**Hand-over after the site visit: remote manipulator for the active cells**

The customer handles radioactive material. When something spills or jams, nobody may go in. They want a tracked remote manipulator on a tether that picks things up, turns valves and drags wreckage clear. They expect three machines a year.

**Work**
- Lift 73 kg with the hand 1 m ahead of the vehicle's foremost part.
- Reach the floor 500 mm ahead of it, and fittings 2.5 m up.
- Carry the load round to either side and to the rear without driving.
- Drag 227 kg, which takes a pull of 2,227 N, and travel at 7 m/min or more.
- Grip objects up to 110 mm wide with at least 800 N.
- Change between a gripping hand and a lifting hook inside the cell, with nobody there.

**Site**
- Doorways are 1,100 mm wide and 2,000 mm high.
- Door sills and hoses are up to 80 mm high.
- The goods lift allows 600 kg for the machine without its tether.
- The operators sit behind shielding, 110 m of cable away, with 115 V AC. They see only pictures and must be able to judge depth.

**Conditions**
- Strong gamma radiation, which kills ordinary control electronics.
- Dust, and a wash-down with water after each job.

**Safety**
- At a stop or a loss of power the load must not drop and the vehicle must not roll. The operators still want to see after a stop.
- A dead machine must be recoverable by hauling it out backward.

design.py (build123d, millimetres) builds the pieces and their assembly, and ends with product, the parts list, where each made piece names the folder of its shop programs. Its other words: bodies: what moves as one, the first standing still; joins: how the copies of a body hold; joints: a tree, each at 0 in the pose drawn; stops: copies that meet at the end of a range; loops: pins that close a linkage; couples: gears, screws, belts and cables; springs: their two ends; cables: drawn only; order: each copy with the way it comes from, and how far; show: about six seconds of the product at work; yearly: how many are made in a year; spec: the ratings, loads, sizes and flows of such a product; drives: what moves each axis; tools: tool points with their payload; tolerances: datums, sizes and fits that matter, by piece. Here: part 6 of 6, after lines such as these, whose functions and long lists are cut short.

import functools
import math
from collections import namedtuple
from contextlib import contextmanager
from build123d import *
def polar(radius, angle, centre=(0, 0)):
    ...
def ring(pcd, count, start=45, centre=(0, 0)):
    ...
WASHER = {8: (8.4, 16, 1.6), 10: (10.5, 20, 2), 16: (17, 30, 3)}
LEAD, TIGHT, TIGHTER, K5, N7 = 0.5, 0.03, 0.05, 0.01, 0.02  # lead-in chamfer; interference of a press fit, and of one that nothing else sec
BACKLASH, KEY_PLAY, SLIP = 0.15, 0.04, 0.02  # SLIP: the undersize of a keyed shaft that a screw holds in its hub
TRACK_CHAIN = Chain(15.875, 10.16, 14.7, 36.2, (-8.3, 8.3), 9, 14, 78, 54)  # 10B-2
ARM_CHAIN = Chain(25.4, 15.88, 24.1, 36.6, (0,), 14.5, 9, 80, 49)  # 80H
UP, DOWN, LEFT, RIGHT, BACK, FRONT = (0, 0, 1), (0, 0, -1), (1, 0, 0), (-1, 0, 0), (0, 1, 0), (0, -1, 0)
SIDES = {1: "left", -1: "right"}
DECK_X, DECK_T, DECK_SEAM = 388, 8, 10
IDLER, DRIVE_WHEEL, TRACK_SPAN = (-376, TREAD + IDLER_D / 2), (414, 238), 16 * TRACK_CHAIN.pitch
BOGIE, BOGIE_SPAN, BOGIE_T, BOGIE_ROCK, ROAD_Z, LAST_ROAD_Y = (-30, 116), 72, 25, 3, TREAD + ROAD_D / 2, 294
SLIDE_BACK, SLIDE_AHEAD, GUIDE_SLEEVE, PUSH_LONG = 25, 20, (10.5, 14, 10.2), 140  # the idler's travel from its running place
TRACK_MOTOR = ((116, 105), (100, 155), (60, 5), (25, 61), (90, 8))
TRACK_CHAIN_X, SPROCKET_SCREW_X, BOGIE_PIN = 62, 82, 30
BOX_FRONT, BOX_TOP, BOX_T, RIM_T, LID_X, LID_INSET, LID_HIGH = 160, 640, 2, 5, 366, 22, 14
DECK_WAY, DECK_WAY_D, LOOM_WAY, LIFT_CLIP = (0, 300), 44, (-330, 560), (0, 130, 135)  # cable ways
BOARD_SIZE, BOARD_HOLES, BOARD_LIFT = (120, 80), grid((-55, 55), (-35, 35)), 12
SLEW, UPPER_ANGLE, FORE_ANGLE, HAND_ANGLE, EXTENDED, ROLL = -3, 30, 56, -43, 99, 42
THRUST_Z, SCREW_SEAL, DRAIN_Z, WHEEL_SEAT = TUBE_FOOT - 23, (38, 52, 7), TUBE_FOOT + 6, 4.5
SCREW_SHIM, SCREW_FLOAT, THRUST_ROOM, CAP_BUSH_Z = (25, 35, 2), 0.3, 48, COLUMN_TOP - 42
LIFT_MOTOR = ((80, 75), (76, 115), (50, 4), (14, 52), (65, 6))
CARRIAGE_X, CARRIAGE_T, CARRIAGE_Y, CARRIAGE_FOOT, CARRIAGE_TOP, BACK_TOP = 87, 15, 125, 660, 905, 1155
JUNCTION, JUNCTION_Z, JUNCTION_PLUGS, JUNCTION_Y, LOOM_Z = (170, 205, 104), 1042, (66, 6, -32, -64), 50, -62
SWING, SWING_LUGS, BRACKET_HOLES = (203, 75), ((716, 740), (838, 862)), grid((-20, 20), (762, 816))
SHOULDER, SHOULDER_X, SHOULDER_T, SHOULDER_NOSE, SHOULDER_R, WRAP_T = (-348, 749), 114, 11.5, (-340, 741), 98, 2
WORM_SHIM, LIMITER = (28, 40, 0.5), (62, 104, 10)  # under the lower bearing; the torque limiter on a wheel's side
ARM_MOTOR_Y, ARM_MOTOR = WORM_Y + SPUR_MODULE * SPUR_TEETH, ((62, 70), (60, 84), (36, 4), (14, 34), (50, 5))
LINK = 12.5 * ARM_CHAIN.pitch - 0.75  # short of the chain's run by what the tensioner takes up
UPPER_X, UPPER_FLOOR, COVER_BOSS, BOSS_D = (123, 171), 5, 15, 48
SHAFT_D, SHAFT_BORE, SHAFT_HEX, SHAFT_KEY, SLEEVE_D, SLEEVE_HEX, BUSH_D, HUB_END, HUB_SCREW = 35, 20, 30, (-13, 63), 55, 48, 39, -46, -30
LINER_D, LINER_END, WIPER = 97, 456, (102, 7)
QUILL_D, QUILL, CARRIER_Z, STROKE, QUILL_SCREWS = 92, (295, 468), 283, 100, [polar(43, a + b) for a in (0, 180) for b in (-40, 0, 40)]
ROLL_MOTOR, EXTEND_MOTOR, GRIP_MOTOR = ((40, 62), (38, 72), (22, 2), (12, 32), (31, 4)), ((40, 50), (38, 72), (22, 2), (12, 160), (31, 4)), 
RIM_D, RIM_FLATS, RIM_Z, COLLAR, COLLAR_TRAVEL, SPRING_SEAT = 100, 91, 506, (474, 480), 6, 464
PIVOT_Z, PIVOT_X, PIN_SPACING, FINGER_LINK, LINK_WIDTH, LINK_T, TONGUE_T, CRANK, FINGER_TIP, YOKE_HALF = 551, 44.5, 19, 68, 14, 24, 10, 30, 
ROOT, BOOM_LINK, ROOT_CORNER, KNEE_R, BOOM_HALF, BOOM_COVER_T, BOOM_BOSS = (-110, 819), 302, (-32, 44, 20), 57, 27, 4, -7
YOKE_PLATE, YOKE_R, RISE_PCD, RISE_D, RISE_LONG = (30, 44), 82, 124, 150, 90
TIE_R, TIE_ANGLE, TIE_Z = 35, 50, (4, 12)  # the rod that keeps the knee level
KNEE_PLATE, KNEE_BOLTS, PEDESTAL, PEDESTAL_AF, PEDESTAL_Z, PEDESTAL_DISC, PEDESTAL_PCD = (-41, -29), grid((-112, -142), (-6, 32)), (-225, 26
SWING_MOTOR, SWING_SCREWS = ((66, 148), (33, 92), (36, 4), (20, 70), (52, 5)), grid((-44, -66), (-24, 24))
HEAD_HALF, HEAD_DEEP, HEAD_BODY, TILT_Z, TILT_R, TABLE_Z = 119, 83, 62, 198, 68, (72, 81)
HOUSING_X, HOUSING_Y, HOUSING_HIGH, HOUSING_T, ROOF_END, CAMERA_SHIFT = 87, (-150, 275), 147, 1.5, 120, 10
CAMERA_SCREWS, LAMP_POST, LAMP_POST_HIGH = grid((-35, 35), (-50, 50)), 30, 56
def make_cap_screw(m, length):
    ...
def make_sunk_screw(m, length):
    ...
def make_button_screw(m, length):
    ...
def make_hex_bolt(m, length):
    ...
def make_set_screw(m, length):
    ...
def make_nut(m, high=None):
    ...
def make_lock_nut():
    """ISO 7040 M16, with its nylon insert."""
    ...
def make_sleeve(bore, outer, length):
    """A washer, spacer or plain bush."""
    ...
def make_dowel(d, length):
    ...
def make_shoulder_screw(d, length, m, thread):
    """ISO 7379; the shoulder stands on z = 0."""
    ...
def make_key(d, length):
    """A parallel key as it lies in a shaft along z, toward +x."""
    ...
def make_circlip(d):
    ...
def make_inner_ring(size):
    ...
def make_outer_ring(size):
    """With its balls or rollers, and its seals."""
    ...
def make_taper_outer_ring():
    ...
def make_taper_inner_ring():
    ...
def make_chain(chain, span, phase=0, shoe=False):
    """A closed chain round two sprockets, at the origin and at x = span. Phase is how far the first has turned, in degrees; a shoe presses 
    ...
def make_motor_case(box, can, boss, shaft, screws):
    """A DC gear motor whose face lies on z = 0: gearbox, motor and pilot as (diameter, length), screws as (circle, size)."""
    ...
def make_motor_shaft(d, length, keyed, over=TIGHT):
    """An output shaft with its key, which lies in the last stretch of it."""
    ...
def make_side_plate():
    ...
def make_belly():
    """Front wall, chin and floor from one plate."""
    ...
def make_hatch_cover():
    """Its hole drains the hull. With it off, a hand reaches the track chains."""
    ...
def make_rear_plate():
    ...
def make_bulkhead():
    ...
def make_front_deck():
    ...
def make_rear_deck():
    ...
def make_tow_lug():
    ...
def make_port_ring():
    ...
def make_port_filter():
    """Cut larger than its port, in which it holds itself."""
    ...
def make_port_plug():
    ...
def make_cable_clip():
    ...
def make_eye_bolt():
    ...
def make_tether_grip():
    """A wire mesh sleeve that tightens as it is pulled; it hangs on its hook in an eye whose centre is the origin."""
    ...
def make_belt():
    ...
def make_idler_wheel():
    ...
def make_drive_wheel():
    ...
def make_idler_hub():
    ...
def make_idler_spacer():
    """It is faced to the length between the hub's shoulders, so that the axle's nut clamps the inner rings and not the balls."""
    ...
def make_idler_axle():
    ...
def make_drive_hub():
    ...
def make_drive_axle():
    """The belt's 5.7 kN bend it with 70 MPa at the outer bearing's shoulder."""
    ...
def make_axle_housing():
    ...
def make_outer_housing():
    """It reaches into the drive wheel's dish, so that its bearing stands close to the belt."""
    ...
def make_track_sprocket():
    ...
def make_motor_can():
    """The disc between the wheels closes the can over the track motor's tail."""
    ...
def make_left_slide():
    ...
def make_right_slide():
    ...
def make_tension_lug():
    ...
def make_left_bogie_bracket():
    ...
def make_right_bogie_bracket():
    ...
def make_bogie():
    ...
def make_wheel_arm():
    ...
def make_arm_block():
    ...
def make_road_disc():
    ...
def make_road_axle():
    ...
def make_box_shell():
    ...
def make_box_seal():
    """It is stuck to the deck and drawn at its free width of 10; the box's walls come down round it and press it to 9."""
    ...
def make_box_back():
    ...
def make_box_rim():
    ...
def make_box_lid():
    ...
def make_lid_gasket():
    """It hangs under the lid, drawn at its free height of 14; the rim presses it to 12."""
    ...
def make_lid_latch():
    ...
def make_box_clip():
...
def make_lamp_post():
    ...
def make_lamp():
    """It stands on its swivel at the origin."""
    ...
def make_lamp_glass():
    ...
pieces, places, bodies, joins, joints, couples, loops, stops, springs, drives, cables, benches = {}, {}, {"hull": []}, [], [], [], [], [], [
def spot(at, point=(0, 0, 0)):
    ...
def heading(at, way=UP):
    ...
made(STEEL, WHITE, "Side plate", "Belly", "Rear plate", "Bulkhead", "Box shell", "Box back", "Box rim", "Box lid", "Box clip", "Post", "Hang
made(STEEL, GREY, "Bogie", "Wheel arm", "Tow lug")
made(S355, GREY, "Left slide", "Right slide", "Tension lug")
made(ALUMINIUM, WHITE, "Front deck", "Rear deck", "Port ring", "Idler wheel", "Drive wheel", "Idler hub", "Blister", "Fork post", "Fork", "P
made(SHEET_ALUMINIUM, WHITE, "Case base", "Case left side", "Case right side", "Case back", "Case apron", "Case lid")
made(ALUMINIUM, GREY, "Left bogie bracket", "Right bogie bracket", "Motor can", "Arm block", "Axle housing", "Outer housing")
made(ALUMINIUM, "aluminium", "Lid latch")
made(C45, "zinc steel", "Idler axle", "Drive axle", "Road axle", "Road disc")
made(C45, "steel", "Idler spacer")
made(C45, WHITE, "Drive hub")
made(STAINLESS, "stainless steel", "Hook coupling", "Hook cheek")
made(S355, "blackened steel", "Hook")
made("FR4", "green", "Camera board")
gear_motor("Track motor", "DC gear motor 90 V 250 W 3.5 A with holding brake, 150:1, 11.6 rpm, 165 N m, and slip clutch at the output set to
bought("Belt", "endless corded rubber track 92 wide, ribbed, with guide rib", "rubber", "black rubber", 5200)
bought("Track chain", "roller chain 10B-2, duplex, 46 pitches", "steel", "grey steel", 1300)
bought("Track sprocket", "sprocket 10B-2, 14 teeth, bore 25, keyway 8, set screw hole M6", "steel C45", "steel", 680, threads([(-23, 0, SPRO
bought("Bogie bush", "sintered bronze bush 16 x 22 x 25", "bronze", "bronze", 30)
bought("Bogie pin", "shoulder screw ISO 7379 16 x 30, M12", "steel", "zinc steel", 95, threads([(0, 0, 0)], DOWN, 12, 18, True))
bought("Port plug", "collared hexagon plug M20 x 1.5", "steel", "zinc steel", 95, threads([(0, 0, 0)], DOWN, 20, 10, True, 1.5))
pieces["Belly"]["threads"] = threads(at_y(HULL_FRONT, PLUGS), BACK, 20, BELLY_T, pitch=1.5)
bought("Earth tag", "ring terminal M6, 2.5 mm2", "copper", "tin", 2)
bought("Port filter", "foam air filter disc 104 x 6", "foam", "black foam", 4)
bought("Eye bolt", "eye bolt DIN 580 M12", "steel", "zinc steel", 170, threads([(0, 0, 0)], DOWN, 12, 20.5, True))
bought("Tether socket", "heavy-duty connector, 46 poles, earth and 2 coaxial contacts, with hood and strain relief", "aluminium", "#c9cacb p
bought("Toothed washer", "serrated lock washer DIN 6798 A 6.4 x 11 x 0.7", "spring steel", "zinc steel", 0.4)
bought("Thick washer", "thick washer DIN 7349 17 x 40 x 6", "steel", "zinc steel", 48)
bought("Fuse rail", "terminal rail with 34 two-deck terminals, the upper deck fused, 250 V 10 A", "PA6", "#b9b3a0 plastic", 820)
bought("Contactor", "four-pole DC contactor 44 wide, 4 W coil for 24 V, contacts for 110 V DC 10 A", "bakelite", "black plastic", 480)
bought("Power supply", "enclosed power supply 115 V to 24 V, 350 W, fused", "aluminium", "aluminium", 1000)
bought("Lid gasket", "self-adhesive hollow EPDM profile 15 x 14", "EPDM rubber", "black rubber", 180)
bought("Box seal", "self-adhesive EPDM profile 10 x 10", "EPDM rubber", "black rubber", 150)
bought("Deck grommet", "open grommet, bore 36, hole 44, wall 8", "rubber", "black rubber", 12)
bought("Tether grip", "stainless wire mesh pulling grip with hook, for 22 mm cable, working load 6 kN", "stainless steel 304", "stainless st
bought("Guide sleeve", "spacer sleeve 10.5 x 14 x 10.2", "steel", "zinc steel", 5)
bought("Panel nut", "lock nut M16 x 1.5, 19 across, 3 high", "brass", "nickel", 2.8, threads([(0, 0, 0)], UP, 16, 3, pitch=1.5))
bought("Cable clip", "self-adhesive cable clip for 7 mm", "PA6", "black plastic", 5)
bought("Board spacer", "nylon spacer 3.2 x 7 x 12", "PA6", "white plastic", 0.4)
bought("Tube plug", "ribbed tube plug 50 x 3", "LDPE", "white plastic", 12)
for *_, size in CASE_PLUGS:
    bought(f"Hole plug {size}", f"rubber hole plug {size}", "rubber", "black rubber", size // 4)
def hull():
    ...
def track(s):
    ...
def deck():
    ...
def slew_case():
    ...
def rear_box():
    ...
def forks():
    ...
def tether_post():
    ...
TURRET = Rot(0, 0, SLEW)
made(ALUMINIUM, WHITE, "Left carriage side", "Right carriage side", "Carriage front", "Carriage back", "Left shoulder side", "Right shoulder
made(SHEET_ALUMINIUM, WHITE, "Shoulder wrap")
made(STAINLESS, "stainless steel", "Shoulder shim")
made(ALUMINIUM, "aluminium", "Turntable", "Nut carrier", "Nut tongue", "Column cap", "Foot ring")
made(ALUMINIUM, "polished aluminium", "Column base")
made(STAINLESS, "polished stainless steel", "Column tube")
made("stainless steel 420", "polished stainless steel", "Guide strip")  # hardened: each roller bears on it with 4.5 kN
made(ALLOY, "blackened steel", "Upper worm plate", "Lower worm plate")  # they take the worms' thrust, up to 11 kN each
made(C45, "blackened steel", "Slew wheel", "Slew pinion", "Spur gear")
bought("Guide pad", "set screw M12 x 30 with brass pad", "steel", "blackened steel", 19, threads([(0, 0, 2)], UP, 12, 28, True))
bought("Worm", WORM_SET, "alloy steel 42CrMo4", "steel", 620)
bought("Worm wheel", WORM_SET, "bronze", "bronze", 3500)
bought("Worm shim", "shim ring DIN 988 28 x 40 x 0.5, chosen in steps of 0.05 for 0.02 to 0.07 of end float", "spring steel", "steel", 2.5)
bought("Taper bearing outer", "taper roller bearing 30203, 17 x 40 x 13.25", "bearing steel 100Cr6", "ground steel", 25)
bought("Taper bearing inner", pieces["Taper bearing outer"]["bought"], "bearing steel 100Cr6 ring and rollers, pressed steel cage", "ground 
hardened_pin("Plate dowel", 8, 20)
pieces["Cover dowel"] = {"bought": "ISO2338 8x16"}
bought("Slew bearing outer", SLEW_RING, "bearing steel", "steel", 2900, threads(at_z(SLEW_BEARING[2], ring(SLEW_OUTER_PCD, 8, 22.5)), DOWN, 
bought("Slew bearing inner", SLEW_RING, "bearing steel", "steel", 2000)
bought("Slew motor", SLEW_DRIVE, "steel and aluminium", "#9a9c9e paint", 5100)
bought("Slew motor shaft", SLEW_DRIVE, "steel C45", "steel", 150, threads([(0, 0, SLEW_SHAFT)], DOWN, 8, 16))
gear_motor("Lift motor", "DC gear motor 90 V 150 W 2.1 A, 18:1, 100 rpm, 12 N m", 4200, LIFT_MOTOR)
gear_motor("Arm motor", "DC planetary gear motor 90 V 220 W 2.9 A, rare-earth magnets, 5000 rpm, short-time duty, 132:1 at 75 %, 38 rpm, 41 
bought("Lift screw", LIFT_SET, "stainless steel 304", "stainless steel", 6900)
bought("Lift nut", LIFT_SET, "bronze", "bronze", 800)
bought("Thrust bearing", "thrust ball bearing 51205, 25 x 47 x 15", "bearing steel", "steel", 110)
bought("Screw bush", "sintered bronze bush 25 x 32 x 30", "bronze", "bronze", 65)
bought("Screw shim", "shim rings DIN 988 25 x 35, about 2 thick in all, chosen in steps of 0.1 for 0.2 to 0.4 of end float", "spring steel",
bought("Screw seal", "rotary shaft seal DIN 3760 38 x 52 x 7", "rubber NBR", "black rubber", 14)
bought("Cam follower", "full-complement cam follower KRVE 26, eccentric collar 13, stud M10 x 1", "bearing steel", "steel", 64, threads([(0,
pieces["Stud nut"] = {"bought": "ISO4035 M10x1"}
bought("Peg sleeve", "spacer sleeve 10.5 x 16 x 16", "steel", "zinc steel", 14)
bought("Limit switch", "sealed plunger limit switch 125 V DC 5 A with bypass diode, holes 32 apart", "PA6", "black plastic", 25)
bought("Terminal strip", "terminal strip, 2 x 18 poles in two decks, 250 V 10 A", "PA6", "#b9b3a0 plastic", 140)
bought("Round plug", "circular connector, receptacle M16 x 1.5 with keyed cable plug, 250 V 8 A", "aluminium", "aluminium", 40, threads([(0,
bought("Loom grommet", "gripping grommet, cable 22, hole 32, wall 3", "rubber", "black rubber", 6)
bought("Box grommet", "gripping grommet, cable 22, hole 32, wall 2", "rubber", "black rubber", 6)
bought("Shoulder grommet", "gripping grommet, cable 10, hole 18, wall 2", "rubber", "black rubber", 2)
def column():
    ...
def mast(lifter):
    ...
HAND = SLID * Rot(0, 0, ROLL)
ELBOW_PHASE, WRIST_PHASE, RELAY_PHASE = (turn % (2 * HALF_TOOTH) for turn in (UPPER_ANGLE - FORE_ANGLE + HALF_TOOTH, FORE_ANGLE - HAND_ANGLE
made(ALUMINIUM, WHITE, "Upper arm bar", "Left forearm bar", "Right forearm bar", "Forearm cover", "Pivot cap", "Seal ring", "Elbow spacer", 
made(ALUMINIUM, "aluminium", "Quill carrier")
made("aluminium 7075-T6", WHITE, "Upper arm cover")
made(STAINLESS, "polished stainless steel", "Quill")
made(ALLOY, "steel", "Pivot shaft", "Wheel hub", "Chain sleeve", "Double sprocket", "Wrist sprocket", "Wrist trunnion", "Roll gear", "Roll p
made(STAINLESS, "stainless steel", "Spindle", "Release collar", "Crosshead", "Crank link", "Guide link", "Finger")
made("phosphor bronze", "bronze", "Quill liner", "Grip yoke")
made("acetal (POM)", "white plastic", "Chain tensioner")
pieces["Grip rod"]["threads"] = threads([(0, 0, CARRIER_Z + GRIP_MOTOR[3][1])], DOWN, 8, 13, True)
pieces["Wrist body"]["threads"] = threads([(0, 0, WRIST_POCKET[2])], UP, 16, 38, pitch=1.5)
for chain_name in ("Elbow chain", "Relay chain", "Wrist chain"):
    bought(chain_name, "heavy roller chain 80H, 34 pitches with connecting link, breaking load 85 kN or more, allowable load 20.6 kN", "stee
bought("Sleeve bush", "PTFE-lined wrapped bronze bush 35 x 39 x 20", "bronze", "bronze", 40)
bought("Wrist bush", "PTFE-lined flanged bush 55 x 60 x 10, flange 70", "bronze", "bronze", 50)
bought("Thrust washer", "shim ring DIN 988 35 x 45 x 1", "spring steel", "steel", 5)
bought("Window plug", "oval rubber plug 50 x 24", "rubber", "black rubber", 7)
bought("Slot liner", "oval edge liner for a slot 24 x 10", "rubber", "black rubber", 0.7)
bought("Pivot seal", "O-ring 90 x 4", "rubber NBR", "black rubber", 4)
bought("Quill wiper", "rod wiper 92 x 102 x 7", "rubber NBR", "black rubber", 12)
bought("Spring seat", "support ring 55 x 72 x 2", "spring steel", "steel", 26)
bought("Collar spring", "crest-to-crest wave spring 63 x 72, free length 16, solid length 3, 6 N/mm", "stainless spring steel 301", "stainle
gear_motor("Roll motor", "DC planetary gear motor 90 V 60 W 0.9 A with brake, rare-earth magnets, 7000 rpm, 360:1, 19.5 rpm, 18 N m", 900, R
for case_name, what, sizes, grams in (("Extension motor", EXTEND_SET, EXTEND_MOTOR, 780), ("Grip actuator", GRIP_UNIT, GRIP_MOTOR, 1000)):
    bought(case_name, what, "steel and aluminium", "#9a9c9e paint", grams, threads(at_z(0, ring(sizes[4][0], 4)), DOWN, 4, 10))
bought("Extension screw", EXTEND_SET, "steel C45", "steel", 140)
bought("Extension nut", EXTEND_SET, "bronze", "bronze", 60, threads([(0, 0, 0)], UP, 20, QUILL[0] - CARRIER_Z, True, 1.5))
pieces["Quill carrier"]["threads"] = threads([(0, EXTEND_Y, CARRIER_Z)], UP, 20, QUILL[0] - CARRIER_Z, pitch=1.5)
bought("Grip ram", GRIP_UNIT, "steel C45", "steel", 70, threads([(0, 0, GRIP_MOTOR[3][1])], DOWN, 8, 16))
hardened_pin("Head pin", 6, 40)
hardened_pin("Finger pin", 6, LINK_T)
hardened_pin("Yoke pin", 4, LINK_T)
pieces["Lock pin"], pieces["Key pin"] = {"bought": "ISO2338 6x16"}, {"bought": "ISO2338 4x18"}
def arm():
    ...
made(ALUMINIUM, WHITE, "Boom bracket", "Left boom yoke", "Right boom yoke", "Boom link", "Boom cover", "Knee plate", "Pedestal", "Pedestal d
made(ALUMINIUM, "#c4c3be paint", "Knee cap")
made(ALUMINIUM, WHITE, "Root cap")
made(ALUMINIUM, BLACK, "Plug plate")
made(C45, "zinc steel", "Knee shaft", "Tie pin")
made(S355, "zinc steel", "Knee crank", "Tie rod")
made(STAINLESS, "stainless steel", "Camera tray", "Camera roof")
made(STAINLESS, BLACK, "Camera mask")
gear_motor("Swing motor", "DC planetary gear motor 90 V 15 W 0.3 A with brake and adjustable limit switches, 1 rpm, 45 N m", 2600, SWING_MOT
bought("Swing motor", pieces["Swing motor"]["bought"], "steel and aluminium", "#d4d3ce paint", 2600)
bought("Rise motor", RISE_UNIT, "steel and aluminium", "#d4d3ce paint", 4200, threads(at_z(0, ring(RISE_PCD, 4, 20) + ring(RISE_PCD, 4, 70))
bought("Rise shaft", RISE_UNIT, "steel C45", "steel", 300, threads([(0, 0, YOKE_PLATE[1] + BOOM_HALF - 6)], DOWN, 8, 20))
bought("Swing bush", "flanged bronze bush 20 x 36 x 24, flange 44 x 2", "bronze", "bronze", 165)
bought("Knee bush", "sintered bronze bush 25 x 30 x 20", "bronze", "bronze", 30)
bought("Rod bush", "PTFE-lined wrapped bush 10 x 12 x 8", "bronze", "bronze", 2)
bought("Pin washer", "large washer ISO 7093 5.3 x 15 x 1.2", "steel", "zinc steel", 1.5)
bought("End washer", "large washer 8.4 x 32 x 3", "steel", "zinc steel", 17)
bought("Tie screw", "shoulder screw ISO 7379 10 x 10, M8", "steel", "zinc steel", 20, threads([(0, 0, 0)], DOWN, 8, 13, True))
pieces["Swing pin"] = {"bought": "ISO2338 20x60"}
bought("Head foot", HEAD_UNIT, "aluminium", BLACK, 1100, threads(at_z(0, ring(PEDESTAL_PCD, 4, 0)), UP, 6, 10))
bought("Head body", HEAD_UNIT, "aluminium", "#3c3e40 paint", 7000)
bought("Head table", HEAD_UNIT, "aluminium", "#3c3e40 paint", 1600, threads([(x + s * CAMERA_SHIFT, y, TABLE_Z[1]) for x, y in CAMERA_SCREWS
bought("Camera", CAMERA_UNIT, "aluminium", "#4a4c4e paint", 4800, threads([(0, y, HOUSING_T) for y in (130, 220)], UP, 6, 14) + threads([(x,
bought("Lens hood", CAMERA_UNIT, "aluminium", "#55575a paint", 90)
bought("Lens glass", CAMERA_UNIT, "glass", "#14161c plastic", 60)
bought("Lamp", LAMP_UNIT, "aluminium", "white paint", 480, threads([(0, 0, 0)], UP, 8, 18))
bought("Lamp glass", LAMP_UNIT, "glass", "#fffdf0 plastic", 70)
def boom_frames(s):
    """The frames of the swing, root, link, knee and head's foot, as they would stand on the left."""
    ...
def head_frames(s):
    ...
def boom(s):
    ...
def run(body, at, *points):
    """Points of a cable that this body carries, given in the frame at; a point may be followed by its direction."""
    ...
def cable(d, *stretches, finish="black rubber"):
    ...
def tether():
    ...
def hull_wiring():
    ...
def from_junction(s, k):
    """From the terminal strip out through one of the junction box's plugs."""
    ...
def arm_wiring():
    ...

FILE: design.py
def boom_wiring(s):
    name, y = SIDES[s], CARRIAGE_Y + JUNCTION_Y
    swung, root, link, knee, _ = boom_frames(s)
    foot, body, table, housing = head_frames(s)

    def mirrored(part, at, *points):
        flip = lambda v: v and (s * v[0], *v[1:])
        return [(part, spot(TURRET, flip(p)), way and heading(TURRET, flip(way))) for _, p, way in run(part, at, *points)]

    block = knee * Pos(PEDESTAL[0], sum(PEDESTAL_Z) / 2, PEDESTAL[1]) * Rot(90, 0, 0)
    plug = lambda angle, z, out, way=1: (*polar(PEDESTAL_AF / 2 + out, angle), z, (*polar(way, angle), 0))
    carriage, top = lambda *points: mirrored("carriage", Location(), *points), SWING_LUGS[1][1] + SWING_MOTOR[0][1] + SWING_MOTOR[1][1]
    cable(6, from_junction(s, 2), carriage((178, y - 8, 1040), (200, SWING[1] + 62, top - 25), (SWING[0], SWING[1] + 16.5, top - 14, FRONT)))
    face = root * Pos(0, 0, YOKE_PLATE[1]) * Rot(0, 180, 0)
    cable(7, from_junction(s, 3), carriage((230, y + 15, 950), (340, y, 830)), mirrored(f"{name} yoke", face, (-55, -70, -RISE_LONG - 125), (0, -46, -RISE_LONG - 82, UP)))
    cable(11, from_junction(s, 0), carriage((225, y - 10, 1085), (305, 110, 960)), mirrored(f"{name} yoke", swung, (-95, 925, 105)), mirrored(f"{name} boom", link, (150, -95, 90), (BOOM_LINK - 25, -75, 90)),
          mirrored(f"{name} knee", block, (*polar(PEDESTAL_AF / 2 + 95, 42), -25), plug(45, 0, 50, -1), plug(45, 0, -20, -1)))
    cable(6, mirrored(f"{name} knee", block, plug(45, 0, -20, -1)), run(f"{name} knee", foot, (0, 0, 5, UP), (0, 0, HEAD_BODY + 31, UP)))  # to the head's motors
    for z, x, reach in ((-17, 28, 0), (17, -28, 22)):
        cable(7, mirrored(f"{name} knee", block, plug(45, 0, -20, -1), plug(225, z, -18), plug(225, z, 52), (*polar(PEDESTAL_AF / 2 + 82 + reach / 2, 215), z + 35), (-70, 55 + reach, 75 + reach), (40, 125 + reach, 30 + reach)),
              run(f"{name} head", body, (s * (90 + reach), 150 + reach, 110)), run(f"{name} camera", housing, (s * (x + 25), HOUSING_Y[1] + 30, -75), (s * x, HOUSING_Y[1] + 90 + reach / 2, 15, UP), (s * x, HOUSING_Y[1] + 46, 60, FRONT), (s * x, HOUSING_Y[1] - 12, 60, FRONT)))
    cable(5, run(f"{name} camera", housing, (0, 168, 122, UP), (0, 135, 165), (0, 80, HOUSING_HIGH + LAMP_POST_HIGH + 5), (0, LAMP_POST + 12, HOUSING_HIGH + LAMP_POST_HIGH + 15, FRONT)), finish="white rubber")


def wiring():
    tether()
    hull_wiring()
    arm_wiring()
    for s in SIDES:
        boom_wiring(s)


hull()
for side in SIDES:
    track(side)
lift_motor = column()
deck()
slew_case()
rear_box()
forks()
mast(lift_motor)
arm()
for side in SIDES:
    boom(side)
tether_post()
wiring()


def copies(name, piece):
    return [place * piece for place in places[name]]


if __name__ == "__main__":
    assembly = Compound(children=[
        *copies("Belly", make_belly()),  # Belly
        *copies("Rear plate", make_rear_plate()),  # Rear plate
        *copies("Bulkhead", make_bulkhead()),  # Bulkhead
        *copies("Side plate", make_side_plate()),  # Side plate
        *copies("Port filter", make_port_filter()),  # Port filter
        *copies("Port ring", make_port_ring()),  # Port ring
        *copies("Sunk screw M4x10", make_sunk_screw(4, 10)),  # Sunk screw M4x10
        *copies("Port plug", make_port_plug()),  # Port plug
        *copies("Eye bolt", make_eye_bolt()),  # Eye bolt
        *copies("Nut M12", make_nut(12)),  # Nut M12
        *copies("Cable clip", make_cable_clip()),  # Cable clip
        *copies("Hatch cover", make_hatch_cover()),  # Hatch cover
        *copies("Button screw M6x10", make_button_screw(6, 10)),  # Button screw M6x10
        *copies("Track motor", make_motor_case(*TRACK_MOTOR)),  # Track motor
        *copies("Track motor shaft", make_motor_shaft(*TRACK_MOTOR[3], 32)),  # Track motor shaft
        *copies("Cap screw M8x25", make_cap_screw(8, 25)),  # Cap screw M8x25
        *copies("Axle housing", make_axle_housing()),  # Axle housing
        *copies("Cap screw M6x20", make_cap_screw(6, 20)),  # Cap screw M6x20
        *copies("Bearing 6205 outer", make_outer_ring("6205")),  # Bearing 6205 outer
        *copies("Bearing 6205 inner", make_inner_ring("6205")),  # Bearing 6205 inner
        *copies("Drive axle", make_drive_axle()),  # Drive axle
        *copies("Outer housing", make_outer_housing()),  # Outer housing
        *copies("Bearing 6206 outer", make_outer_ring("6206")),  # Bearing 6206 outer
        *copies("Bearing 6206 inner", make_inner_ring("6206")),  # Bearing 6206 inner
        *copies("Key 8x32 on 25", make_key(25, 32)),  # Key 8x32 on 25
        *copies("Key 8x32 on 30", make_key(30, 32)),  # Key 8x32 on 30
        *copies("Track sprocket", make_track_sprocket()),  # Track sprocket
        *copies("Set screw M6x10", make_set_screw(6, 10)),  # Set screw M6x10
        *copies("Track chain", make_chain(TRACK_CHAIN, TRACK_SPAN)),  # Track chain
        *copies("Drive wheel", make_drive_wheel()),  # Drive wheel
        *copies("Drive hub", make_drive_hub()),  # Drive hub
        *copies("Cap screw M8x20", make_cap_screw(8, 20)),  # Cap screw M8x20
        *copies("Thick washer", make_sleeve(17, 40, 6)),  # Thick washer
        *copies("Lock nut", make_lock_nut()),  # Lock nut
        *copies("Left slide", make_left_slide()),  # Left slide
        *copies("Tension lug", make_tension_lug()),  # Tension lug
        *copies("Idler axle", make_idler_axle()),  # Idler axle
        *copies("Sunk screw M8x18", make_sunk_screw(8, 18)),  # Sunk screw M8x18
        *copies("Guide sleeve", make_sleeve(*GUIDE_SLEEVE)),  # Guide sleeve
        *copies("Washer M10", make_sleeve(*WASHER[10])),  # Washer M10
        *copies("Hex bolt M10x25", make_hex_bolt(10, 25)),  # Hex bolt M10x25
        *copies("Idler hub", make_idler_hub()),  # Idler hub
        *copies("Idler spacer", make_idler_spacer()),  # Idler spacer
        *copies("Idler wheel", make_idler_wheel()),  # Idler wheel
        *copies("Button screw M8x20", make_button_screw(8, 20)),  # Button screw M8x20
        *copies("Washer M16", make_sleeve(*WASHER[16])),  # Washer M16
        *copies("Left bogie bracket", make_left_bogie_bracket()),  # Left bogie bracket
        *copies("Bogie", make_bogie()),  # Bogie
        *copies("Bogie bush", make_sleeve(16, 22 + TIGHT, BOGIE_T)),  # Bogie bush
        *copies("Bogie pin", make_shoulder_screw(16, BOGIE_PIN, 12, 18)),  # Bogie pin
        *copies("Bearing 6004 outer", make_outer_ring("6004")),  # Bearing 6004 outer
        *copies("Bearing 6004 inner", make_inner_ring("6004")),  # Bearing 6004 inner
        *copies("Road disc", make_road_disc()),  # Road disc
        *copies("Road axle", make_road_axle()),  # Road axle
        *copies("Hex bolt M12x140", make_hex_bolt(12, 140)),  # Hex bolt M12x140
        *copies("Hex bolt M16x110", make_hex_bolt(16, 110)),  # Hex bolt M16x110
        *copies("Cap screw M10x30", make_cap_screw(10, 30)),  # Cap screw M10x30
        *copies("Arm block", make_arm_block()),  # Arm block
        *copies("Wheel arm", make_wheel_arm()),  # Wheel arm
        *copies("Cap screw M10x80", make_cap_screw(10, 80)),  # Cap screw M10x80
        *copies("Motor can", make_motor_can()),  # Motor can
        *copies("Belt", make_belt()),  # Belt
        *copies("Right slide", make_right_slide()),  # Right slide
        *copies("Right bogie bracket", make_right_bogie_bracket()),  # Right bogie bracket
        *copies("Turntable", make_turntable()),  # Turntable
        *copies("Slew bearing outer", make_slew_bearing_outer()),  # Slew bearing outer
        *copies("Slew bearing inner", make_slew_bearing_inner()),  # Slew bearing inner
        *copies("Foot ring", make_foot_ring()),  # Foot ring
        *copies("Cap screw M8x50", make_cap_screw(8, 50)),  # Cap screw M8x50
        *copies("Column base", make_column_base()),  # Column base
        *copies("Screw bush", make_sleeve(25.05, 32 + TIGHT, 30)),  # Screw bush
        *copies("Thrust bearing", make_sleeve(25.1, 47, 15)),  # Thrust bearing
        *copies("Screw seal", make_sleeve(SCREW_SEAL[0] - 0.4, SCREW_SEAL[1] + 0.2, SCREW_SEAL[2])),  # Screw seal
        *copies("Slew wheel", make_slew_wheel()),  # Slew wheel
        *copies("Lift motor", make_motor_case(*LIFT_MOTOR)),  # Lift motor
        *copies("Lift motor shaft", make_motor_shaft(*LIFT_MOTOR[3], 22)),  # Lift motor shaft
        *copies("Cap screw M8x60", make_cap_screw(8, 60)),  # Cap screw M8x60
        *copies("Front deck", make_front_deck()),  # Front deck
        *copies("Sunk screw M6x20", make_sunk_screw(6, 20)),  # Sunk screw M6x20
        *copies("Sunk screw M5x16", make_sunk_screw(5, 16)),  # Sunk screw M5x16
        *copies("Rear deck", make_rear_deck()),  # Rear deck
        *copies("Deck grommet", make_grommet(36, DECK_WAY_D, DECK_T)),  # Deck grommet
        *copies("Tow lug", make_tow_lug()),  # Tow lug
        *copies("Washer M8", make_sleeve(*WASHER[8])),  # Washer M8
        *copies("Hex bolt M8x20", make_hex_bolt(8, 20)),  # Hex bolt M8x20
        *copies("Slew motor", make_slew_motor()),  # Slew motor
        *copies("Slew motor shaft", make_slew_motor_shaft()),  # Slew motor shaft
        *copies("Slew pinion", make_slew_pinion()),  # Slew pinion
        *copies("End washer", make_sleeve(8.4, 32, 3)),  # End washer
        *copies("Button screw M8x16", make_button_screw(8, 16)),  # Button screw M8x16
        *copies("Case base", make_case_base()),  # Case base
        *copies("Case left side", make_case_left_side()),  # Case left side
        *copies("Case right side", make_case_right_side()),  # Case right side
        *copies("Case back", make_case_back()),  # Case back
        *copies("Case apron", make_case_apron()),  # Case apron
        *copies("Hole plug 32", make_hole_plug(32)),  # Hole plug 32
        *copies("Hole plug 40", make_hole_plug(40)),  # Hole plug 40
        *copies("Hole plug 22", make_hole_plug(22)),  # Hole plug 22
        *copies("Peg sleeve", make_sleeve(10.5, 16, 16)),  # Peg sleeve
        *copies("Nut M10", make_nut(10)),  # Nut M10
        *copies("Cap screw M5x12", make_cap_screw(5, 12)),  # Cap screw M5x12
        *copies("Blister", make_blister()),  # Blister
        *copies("Button screw M5x12", make_button_screw(5, 12)),  # Button screw M5x12
        *copies("Case lid", make_case_lid()),  # Case lid
        *copies("Button screw M4x12", make_button_screw(4, 12)),  # Button screw M4x12
        *copies("Fuse rail", make_fuse_rail()),  # Fuse rail
        *copies("Contactor", make_contactor()),  # Contactor
        *copies("Power supply", make_power_supply()),  # Power supply
        *copies("Cap screw M5x10", make_cap_screw(5, 10)),  # Cap screw M5x10
        *copies("Board spacer", make_sleeve(3.2, 7, BOARD_LIFT)),  # Board spacer
        *copies("Camera board", make_camera_board()),  # Camera board
        *copies("Cap screw M3x20", make_cap_screw(3, 20)),  # Cap screw M3x20
        *copies("Earth tag", make_earth_tag()),  # Earth tag
        *copies("Toothed washer", make_sleeve(6.4, 11, 0.7)),  # Toothed washer
        *copies("Cap screw M6x10", make_cap_screw(6, 10)),  # Cap screw M6x10
        *copies("Box seal", make_box_seal()),  # Box seal
        *copies("Box shell", make_box_shell()),  # Box shell
        *copies("Box back", make_box_back()),  # Box back
        *copies("Box rim", make_box_rim()),  # Box rim
        *copies("Tether socket", make_tether_socket()),  # Tether socket
        *copies("Box grommet", make_grommet(22, 32, BOX_T)),  # Box grommet
        *copies("Round plug", make_round_plug()),  # Round plug
        *copies("Panel nut", make_panel_nut()),  # Panel nut
        *copies("Box clip", make_box_clip()),  # Box clip
        *copies("Button screw M6x14", make_button_screw(6, 14)),  # Button screw M6x14
        *copies("Nut M6", make_nut(6)),  # Nut M6
        *copies("Cap screw M6x12", make_cap_screw(6, 12)),  # Cap screw M6x12
        *copies("Box lid", make_box_lid()),  # Box lid
        *copies("Lid gasket", make_lid_gasket()),  # Lid gasket
        *copies("Lid latch", make_lid_latch()),  # Lid latch
        *copies("Button screw M5x25", make_button_screw(5, 25)),  # Button screw M5x25
        *copies("Fork post", make_fork_post()),  # Fork post
        *copies("Cap screw M6x30", make_cap_screw(6, 30)),  # Cap screw M6x30
        *copies("Fork", make_fork()),  # Fork
        *copies("Cap screw M6x22", make_cap_screw(6, 22)),  # Cap screw M6x22
        *copies("Hook", make_hook()),  # Hook
        *copies("Hook cheek", make_hook_cheek()),  # Hook cheek
        *copies("Hook coupling", make_hook_coupling()),  # Hook coupling
        *copies("Cap screw M10x40", make_cap_screw(10, 40)),  # Cap screw M10x40
        *copies("Column tube", make_column_tube()),  # Column tube
        *copies("Sunk screw M6x16", make_sunk_screw(6, 16)),  # Sunk screw M6x16
        *copies("Lift screw", make_lift_screw()),  # Lift screw
        *copies("Screw shim", make_sleeve(SCREW_SHIM[0] + 0.1, *SCREW_SHIM[1:])),  # Screw shim
        *copies("Lift nut", make_lift_nut()),  # Lift nut

        *copies("Nut carrier", make_nut_carrier()),  # Nut carrier
        *copies("Column cap", make_column_cap()),  # Column cap
        *copies("Guide strip", make_guide_strip()),  # Guide strip
        *copies("Sunk screw M6x30", make_sunk_screw(6, 30)),  # Sunk screw M6x30
        *copies("Cap screw M10x35", make_cap_screw(10, 35)),  # Cap screw M10x35
        *copies("Cap screw M10x25", make_cap_screw(10, 25)),  # Cap screw M10x25
        *copies("Nut tongue", make_nut_tongue()),  # Nut tongue
        *copies("Carriage back", make_carriage_back()),  # Carriage back
        *copies("Left carriage side", make_left_carriage_side()),  # Left carriage side
        *copies("Cam follower", make_cam_follower()),  # Cam follower
        *copies("Stud nut", make_nut(10, 5)),  # Stud nut
        *copies("Guide pad", make_guide_pad()),  # Guide pad
        *copies("Limit switch", make_limit_switch()),  # Limit switch
        *copies("Cap screw M4x10", make_cap_screw(4, 10)),  # Cap screw M4x10
        *copies("Sunk screw M6x25", make_sunk_screw(6, 25)),  # Sunk screw M6x25
        *copies("Right carriage side", make_right_carriage_side()),  # Right carriage side
        *copies("Carriage front", make_carriage_front()),  # Carriage front
        *copies("Junction box", make_junction_box()),  # Junction box
        *copies("Cap screw M6x16", make_cap_screw(6, 16)),  # Cap screw M6x16
        *copies("Terminal strip", make_terminal_strip()),  # Terminal strip
        *copies("Cap screw M4x8", make_cap_screw(4, 8)),  # Cap screw M4x8
        *copies("Junction lid", make_junction_lid()),  # Junction lid
        *copies("Button screw M4x10", make_button_screw(4, 10)),  # Button screw M4x10
        *copies("Loom grommet", make_grommet(22, 32, 3)),  # Loom grommet
        *copies("Pivot shaft", make_pivot_shaft()),  # Pivot shaft
        *copies("Slot liner", make_slot_liner()),  # Slot liner
        *copies("Key 10x63 on 35", make_key(35, 63)),  # Key 10x63 on 35
        *copies("Wheel hub", make_wheel_hub()),  # Wheel hub
        *copies("Worm wheel", make_worm_wheel()),  # Worm wheel
        *copies("Circlip 45", make_circlip(45)),  # Circlip 45
        *copies("Left shoulder side", make_left_shoulder_side()),  # Left shoulder side
        *copies("Bearing NJ1011 outer", make_outer_ring("NJ1011")),  # Bearing NJ1011 outer
        *copies("Bearing NJ1011 inner", make_inner_ring("NJ1011")),  # Bearing NJ1011 inner
        *copies("Seal ring", make_seal_ring()),  # Seal ring
        *copies("Pivot seal", make_pivot_seal()),  # Pivot seal
        *copies("Chain sleeve", make_chain_sleeve()),  # Chain sleeve
        *copies("Sleeve bush", make_sleeve(SHAFT_D + 0.05, BUSH_D + TIGHT, 20)),  # Sleeve bush
        *copies("Right shoulder side", make_right_shoulder_side()),  # Right shoulder side
        *copies("Upper worm plate", make_upper_worm_plate()),  # Upper worm plate
        *copies("Arm motor", make_motor_case(*ARM_MOTOR)),  # Arm motor
        *copies("Arm motor shaft", make_motor_shaft(*ARM_MOTOR[3], 18)),  # Arm motor shaft
        *copies("Cap screw M5x22", make_cap_screw(5, 22)),  # Cap screw M5x22
        *copies("Taper bearing outer", make_taper_outer_ring()),  # Taper bearing outer
        *copies("Taper bearing inner", make_taper_inner_ring()),  # Taper bearing inner
        *copies("Worm", make_worm()),  # Worm
        *copies("Key 5x18 on 14", make_key(14, 18)),  # Key 5x18 on 14
        *copies("Spur gear", make_spur_gear()),  # Spur gear
        *copies("Circlip 14", make_circlip(14)),  # Circlip 14
        *copies("Lower worm plate", make_lower_worm_plate()),  # Lower worm plate
        *copies("Worm shim", make_sleeve(WORM_SHIM[0], WORM_SHIM[1] - 0.1, WORM_SHIM[2])),  # Worm shim
        *copies("Plate dowel", make_dowel(8, 20)),  # Plate dowel
        *copies("Sunk screw M8x20", make_sunk_screw(8, 20)),  # Sunk screw M8x20
        *copies("Shoulder shim", make_shoulder_shim()),  # Shoulder shim
        *copies("Sunk screw M10x25", make_sunk_screw(10, 25)),  # Sunk screw M10x25
        *copies("Shoulder wrap", make_shoulder_wrap()),  # Shoulder wrap
        *copies("Shoulder grommet", make_grommet(10, 18, WRAP_T)),  # Shoulder grommet
        *copies("Wrist body", make_wrist_body()),  # Wrist body
        *copies("Wrist flange", make_wrist_flange()),  # Wrist flange
        *copies("Extension motor", make_motor_case(*EXTEND_MOTOR)),  # Extension motor
        *copies("Extension screw", make_extension_screw()),  # Extension screw
        *copies("Cap screw M4x20", make_cap_screw(4, 20)),  # Cap screw M4x20
        *copies("Cap screw M8x30", make_cap_screw(8, 30)),  # Cap screw M8x30
        *copies("Wrist barrel", make_wrist_barrel()),  # Wrist barrel
        *copies("Quill liner", make_quill_liner()),  # Quill liner
        *copies("Quill wiper", make_sleeve(QUILL_D - 0.5, WIPER[0] + 0.2, WIPER[1])),  # Quill wiper
        *copies("Quill", make_quill()),  # Quill
        *copies("Bearing 61911 outer", make_outer_ring("61911")),  # Bearing 61911 outer
        *copies("Bearing 61911 inner", make_inner_ring("61911")),  # Bearing 61911 inner
        *copies("Spindle", make_spindle()),  # Spindle
        *copies("Key 10x14 on 45", make_key(45, 14)),  # Key 10x14 on 45
        *copies("Key pin", make_dowel(4, 18)),  # Key pin
        *copies("Release collar", make_release_collar()),  # Release collar
        *copies("Collar spring", make_sleeve(63, 72, COLLAR[0] - SPRING_SEAT)),  # Collar spring
        *copies("Spring seat", make_sleeve(55.1, 72, 2)),  # Spring seat
        *copies("Roll gear", make_roll_gear()),  # Roll gear
        *copies("Quill carrier", make_quill_carrier()),  # Quill carrier
        *copies("Roll motor", make_motor_case(*ROLL_MOTOR)),  # Roll motor
        *copies("Roll motor shaft", make_motor_shaft(*ROLL_MOTOR[3], 14)),  # Roll motor shaft
        *copies("Grip actuator", make_grip_actuator()),  # Grip actuator
        *copies("Grip ram", make_grip_ram()),  # Grip ram
        *copies("Cap screw M4x16", make_cap_screw(4, 16)),  # Cap screw M4x16
        *copies("Roll pinion", make_roll_pinion()),  # Roll pinion
        *copies("Extension nut", make_extension_nut()),  # Extension nut
        *copies("Grip rod", make_grip_rod()),  # Grip rod
        *copies("Cap screw M3x18", make_cap_screw(3, 18)),  # Cap screw M3x18
        *copies("Cap screw M6x35", make_cap_screw(6, 35)),  # Cap screw M6x35
        *copies("Barrel rib", make_barrel_rib()),  # Barrel rib
        *copies("Cap screw M5x45", make_cap_screw(5, 45)),  # Cap screw M5x45
        *copies("Cap screw M5x35", make_cap_screw(5, 35)),  # Cap screw M5x35
        *copies("Motor hood", make_motor_hood()),  # Motor hood
        *copies("Button screw M5x14", make_button_screw(5, 14)),  # Button screw M5x14
        *copies("Crosshead", make_crosshead()),  # Crosshead
        *copies("Grip stem", make_grip_stem()),  # Grip stem
        *copies("Grip yoke", make_grip_yoke()),  # Grip yoke
        *copies("Yoke pin", make_dowel(4, LINK_T)),  # Yoke pin
        *copies("Finger", make_finger()),  # Finger
        *copies("Crank link", make_crank_link()),  # Crank link
        *copies("Finger pin", make_dowel(6, LINK_T)),  # Finger pin
        *copies("Guide link", make_guide_link()),  # Guide link
        *copies("Head pin", make_dowel(6, 40)),  # Head pin
        *copies("Lock pin", make_dowel(6, 16)),  # Lock pin
        *copies("Left forearm bar", make_left_forearm_bar()),  # Left forearm bar
        *copies("Wrist bush", make_wrist_bush()),  # Wrist bush
        *copies("Wrist trunnion", make_wrist_trunnion()),  # Wrist trunnion
        *copies("Elbow spacer", make_elbow_spacer()),  # Elbow spacer
        *copies("Cap screw M5x18", make_cap_screw(5, 18)),  # Cap screw M5x18
        *copies("Right forearm bar", make_right_forearm_bar()),  # Right forearm bar
        *copies("Wrist sprocket", make_wrist_sprocket()),  # Wrist sprocket
        *copies("Sunk screw M5x18", make_sunk_screw(5, 18)),  # Sunk screw M5x18
        *copies("Set screw M8x25", make_set_screw(8, 25)),  # Set screw M8x25
        *copies("Wrist lid", make_wrist_lid()),  # Wrist lid
        *copies("Double sprocket", make_double_sprocket()),  # Double sprocket
        *copies("Wrist chain", make_chain(ARM_CHAIN, LINK, WRIST_PHASE, True)),  # Wrist chain
        *copies("Chain tensioner", make_chain_tensioner()),  # Chain tensioner
        *copies("Set screw M8x20", make_set_screw(8, 20)),  # Set screw M8x20
        *copies("Window plug", make_window_plug()),  # Window plug
        *copies("Forearm cover", make_forearm_cover()),  # Forearm cover
        *copies("Pivot cap", make_pivot_cap()),  # Pivot cap
        *copies("Button screw M4x6", make_button_screw(4, 6)),  # Button screw M4x6
        *copies("Upper arm bar", make_upper_arm_bar()),  # Upper arm bar
        *copies("Elbow chain", make_chain(ARM_CHAIN, LINK, ELBOW_PHASE, True)),  # Elbow chain
        *copies("Thrust washer", make_sleeve(SHAFT_D + 0.1, 45, 1)),  # Thrust washer
        *copies("Cover dowel", make_dowel(8, 16)),  # Cover dowel
        *copies("Upper arm cover", make_upper_arm_cover()),  # Upper arm cover
        *copies("Circlip 28", make_circlip(28)),  # Circlip 28
        *copies("Button screw M4x8", make_button_screw(4, 8)),  # Button screw M4x8
        *copies("Relay chain", make_chain(ARM_CHAIN, LINK, RELAY_PHASE, True)),  # Relay chain
        *copies("Boom bracket", make_boom_bracket()),  # Boom bracket
        *copies("Cap screw M8x35", make_cap_screw(8, 35)),  # Cap screw M8x35
        *copies("Swing bush", make_swing_bush()),  # Swing bush
        *copies("Left boom yoke", make_left_boom_yoke()),  # Left boom yoke
        *copies("Tie pin", make_tie_pin()),  # Tie pin
        *copies("Rise motor", make_rise_motor()),  # Rise motor
        *copies("Rise shaft", make_rise_shaft()),  # Rise shaft
        *copies("Swing motor", make_swing_motor()),  # Swing motor
        *copies("Swing motor shaft", make_motor_shaft(*SWING_MOTOR[3], 36, -SLIP)),  # Swing motor shaft
        *copies("Swing pin", make_dowel(20, 60)),  # Swing pin
        *copies("Set screw M6x16", make_set_screw(6, 16)),  # Set screw M6x16
        *copies("Boom link", make_boom_link()),  # Boom link
        *copies("Knee bush", make_sleeve(25, 30 + TIGHT, 20)),  # Knee bush
        *copies("Knee shaft", make_knee_shaft()),  # Knee shaft
        *copies("Knee crank", make_knee_crank()),  # Knee crank
        *copies("Tie rod", make_tie_rod()),  # Tie rod
        *copies("Rod bush", make_sleeve(10, 12 + TIGHT, TIE_Z[1] - TIE_Z[0])),  # Rod bush
        *copies("Tie screw", make_shoulder_screw(10, 10, 8, 13)),  # Tie screw
        *copies("Boom cover", make_boom_cover()),  # Boom cover
        *copies("Sunk screw M4x12", make_sunk_screw(4, 12)),  # Sunk screw M4x12
        *copies("Knee cap", make_knee_cap()),  # Knee cap
        *copies("Knee plate", make_knee_plate()),  # Knee plate
        *copies("Pin washer", make_sleeve(5.3, 15, 1.2)),  # Pin washer
        *copies("Root cap", make_root_cap()),  # Root cap
        *copies("Pedestal", make_pedestal()),  # Pedestal
        *copies("Plug plate", make_plug_plate()),  # Plug plate
        *copies("Pedestal disc", make_pedestal_disc()),  # Pedestal disc
        *copies("Head foot", make_head_foot()),  # Head foot
        *copies("Head body", make_head_body()),  # Head body
        *copies("Head table", make_head_table()),  # Head table
        *copies("Cap screw M6x85", make_cap_screw(6, 85)),  # Cap screw M6x85
        *copies("Button screw M8x25", make_button_screw(8, 25)),  # Button screw M8x25
        *copies("Camera tray", make_camera_tray()),  # Camera tray
        *copies("Camera roof", make_camera_roof()),  # Camera roof
        *copies("Camera mask", make_camera_mask()),  # Camera mask
        *copies("Lamp post", make_lamp_post()),  # Lamp post
        *copies("Lamp", make_lamp()),  # Lamp
        *copies("Lamp glass", make_lamp_glass()),  # Lamp glass
        *copies("Cap screw M8x70", make_cap_screw(8, 70)),  # Cap screw M8x70
        *copies("Button screw M6x8", make_button_screw(6, 8)),  # Button screw M6x8
        *copies("Camera", make_camera()),  # Camera
        *copies("Lens hood", make_lens_hood()),  # Lens hood
        *copies("Lens glass", make_lens_glass()),  # Lens glass
        *copies("Button screw M6x12", make_button_screw(6, 12)),  # Button screw M6x12
        *copies("Right boom yoke", make_right_boom_yoke()),  # Right boom yoke
        *copies("Post block", make_post_block()),  # Post block
        *copies("Cap screw M8x80", make_cap_screw(8, 80)),  # Cap screw M8x80
        *copies("Post", make_post()),  # Post
        *copies("Saddle arm", make_saddle_arm()),  # Saddle arm
        *copies("Saddle", make_saddle()),  # Saddle
        *copies("Hanger brace", make_hanger_brace()),  # Hanger brace
        *copies("Hanger tube", make_hanger_tube()),  # Hanger tube
        *copies("Tube plug", make_tube_plug()),  # Tube plug
        *copies("Set screw M8x12", make_set_screw(8, 12)),  # Set screw M8x12
        *copies("Tether grip", make_tether_grip()),  # Tether grip
    ])

product = {
    "name": "Tracked remote manipulator",
    "yearly": 3,
    "pieces": pieces,
    "bodies": bodies,
    "joins": joins,
    "joints": joints,
    "couples": couples,
    "loops": loops,
    "stops": stops,
    "springs": springs,
    "drives": drives,
    "tools": [{"on": "Crosshead-1", "at": spot(HAND, (0, 0, FINGER_TIP - 44)), "payload_kg": 73}],
    # Supply. The console, with its speed controllers, reversing relays and latching stop button, stays at the far end of the 122 m tether, and makes up the tether's drop.
    #   +-90 V DC, one fused feed for each motor: tracks 2 x 3.5 A, shoulder, elbow and wrist pitch 3 x 2.9 A (4 A to start), lift 2.1 A, slew, grip, roll and extension 4 x 0.9 A,
    #   boom rise 2 x 0.5 A, boom swing 2 x 0.3 A; and one for each of the five brakes (tracks, roll, swing), which open under current.
    #   +-24 V DC from the console's reversing relays, one fused feed for each pan and tilt motor, 4 x 1 A. All return through four cores.
    #   Each of these 23 feeds passes a pole of the six contactors before its fuse. The stop button opens their coils: no motor or brake keeps a live core, and worms, screws and brakes hold.
    #   115 V AC 4 A feeds the power supply; its 24 V go through the camera board's fuses to the cameras (2 x 0.6 A) and, by soft-starting transistors, to the lamps (2 x 4.2 A), which stay live at a stop.
    #   The console switches the two lamps and works, with +-6 V on four cores, zoom and focus of both lenses. The socket in the box's front wall gives 24 V, 2 A for a tool or meter: 11.6 of the supply's 14 A in all.
    #   Limit switches lie in the feeds of lift, slew, boom swing, boom rise, pan and tilt, each bridged by a diode for the way back; one more core brings the slew's warning cam to the console.
    #   Shoulder, elbow, wrist pitch, extension and grip end against their torque limiters or clutches. There are no encoders: the operator steers by eye.
    #   That makes 38 cores, two coaxial ones for the video, and the earth, which has its own screw in the deck and another on the carriage, and runs on in each motor's cable to its case.
    "cables": cables,
    "order": benches[0],
    # The dowels' holes in bars and worm plates are reamed through their covers and sides; the pivot shafts' flats are milled to suit the broached hexagons
    "tolerances": {"together": [["Upper arm bar", "Upper arm cover"], *([f"{side} shoulder side", f"{level} worm plate"] for side in ("Left", "Right") for level in ("Upper", "Lower"))],
                   "Pivot shaft": {"features": [{"at": [*point, way * (UPPER_X[1] - COVER_BOSS / 2)], "place": 0.03} for point in ring(SHAFT_HEX - 0.04, 6, 0) for way in (-1, 1)]}},
    "show": [{"move": {"left track": 200, "right track": 200, "left tilt": 20, "right tilt": 18, "left pan": -15, "right pan": -5, "left boom rise": 15, "right boom rise": 18, "wrist roll": -ROLL, "wrist extension": -EXTENDED, "grip": 11}, "seconds": 1.3},
             {"move": {"shoulder": -25, "elbow": -37, "wrist pitch": 45, "wrist extension": 0}, "seconds": 1.2},
             {"move": {"grip": -12}, "seconds": 0.5},
             {"move": {"lift": 500, "shoulder": 5, "elbow": -30, "wrist pitch": 70, "left tilt": 5, "right tilt": 5, "left boom swing": 20, "right boom swing": 15}, "seconds": 1.5},
             {"move": {"slew": 50, "wrist roll": 180 - ROLL}, "seconds": 1.5}],
    "spec": {"grams": 500000, "volts": 115, "loads": [{"on": "Crosshead-1", "newtons": 716, "way": list(DOWN)}, {"on": "Tow lug-1", "newtons": 2227, "way": list(FRONT)}]},
}
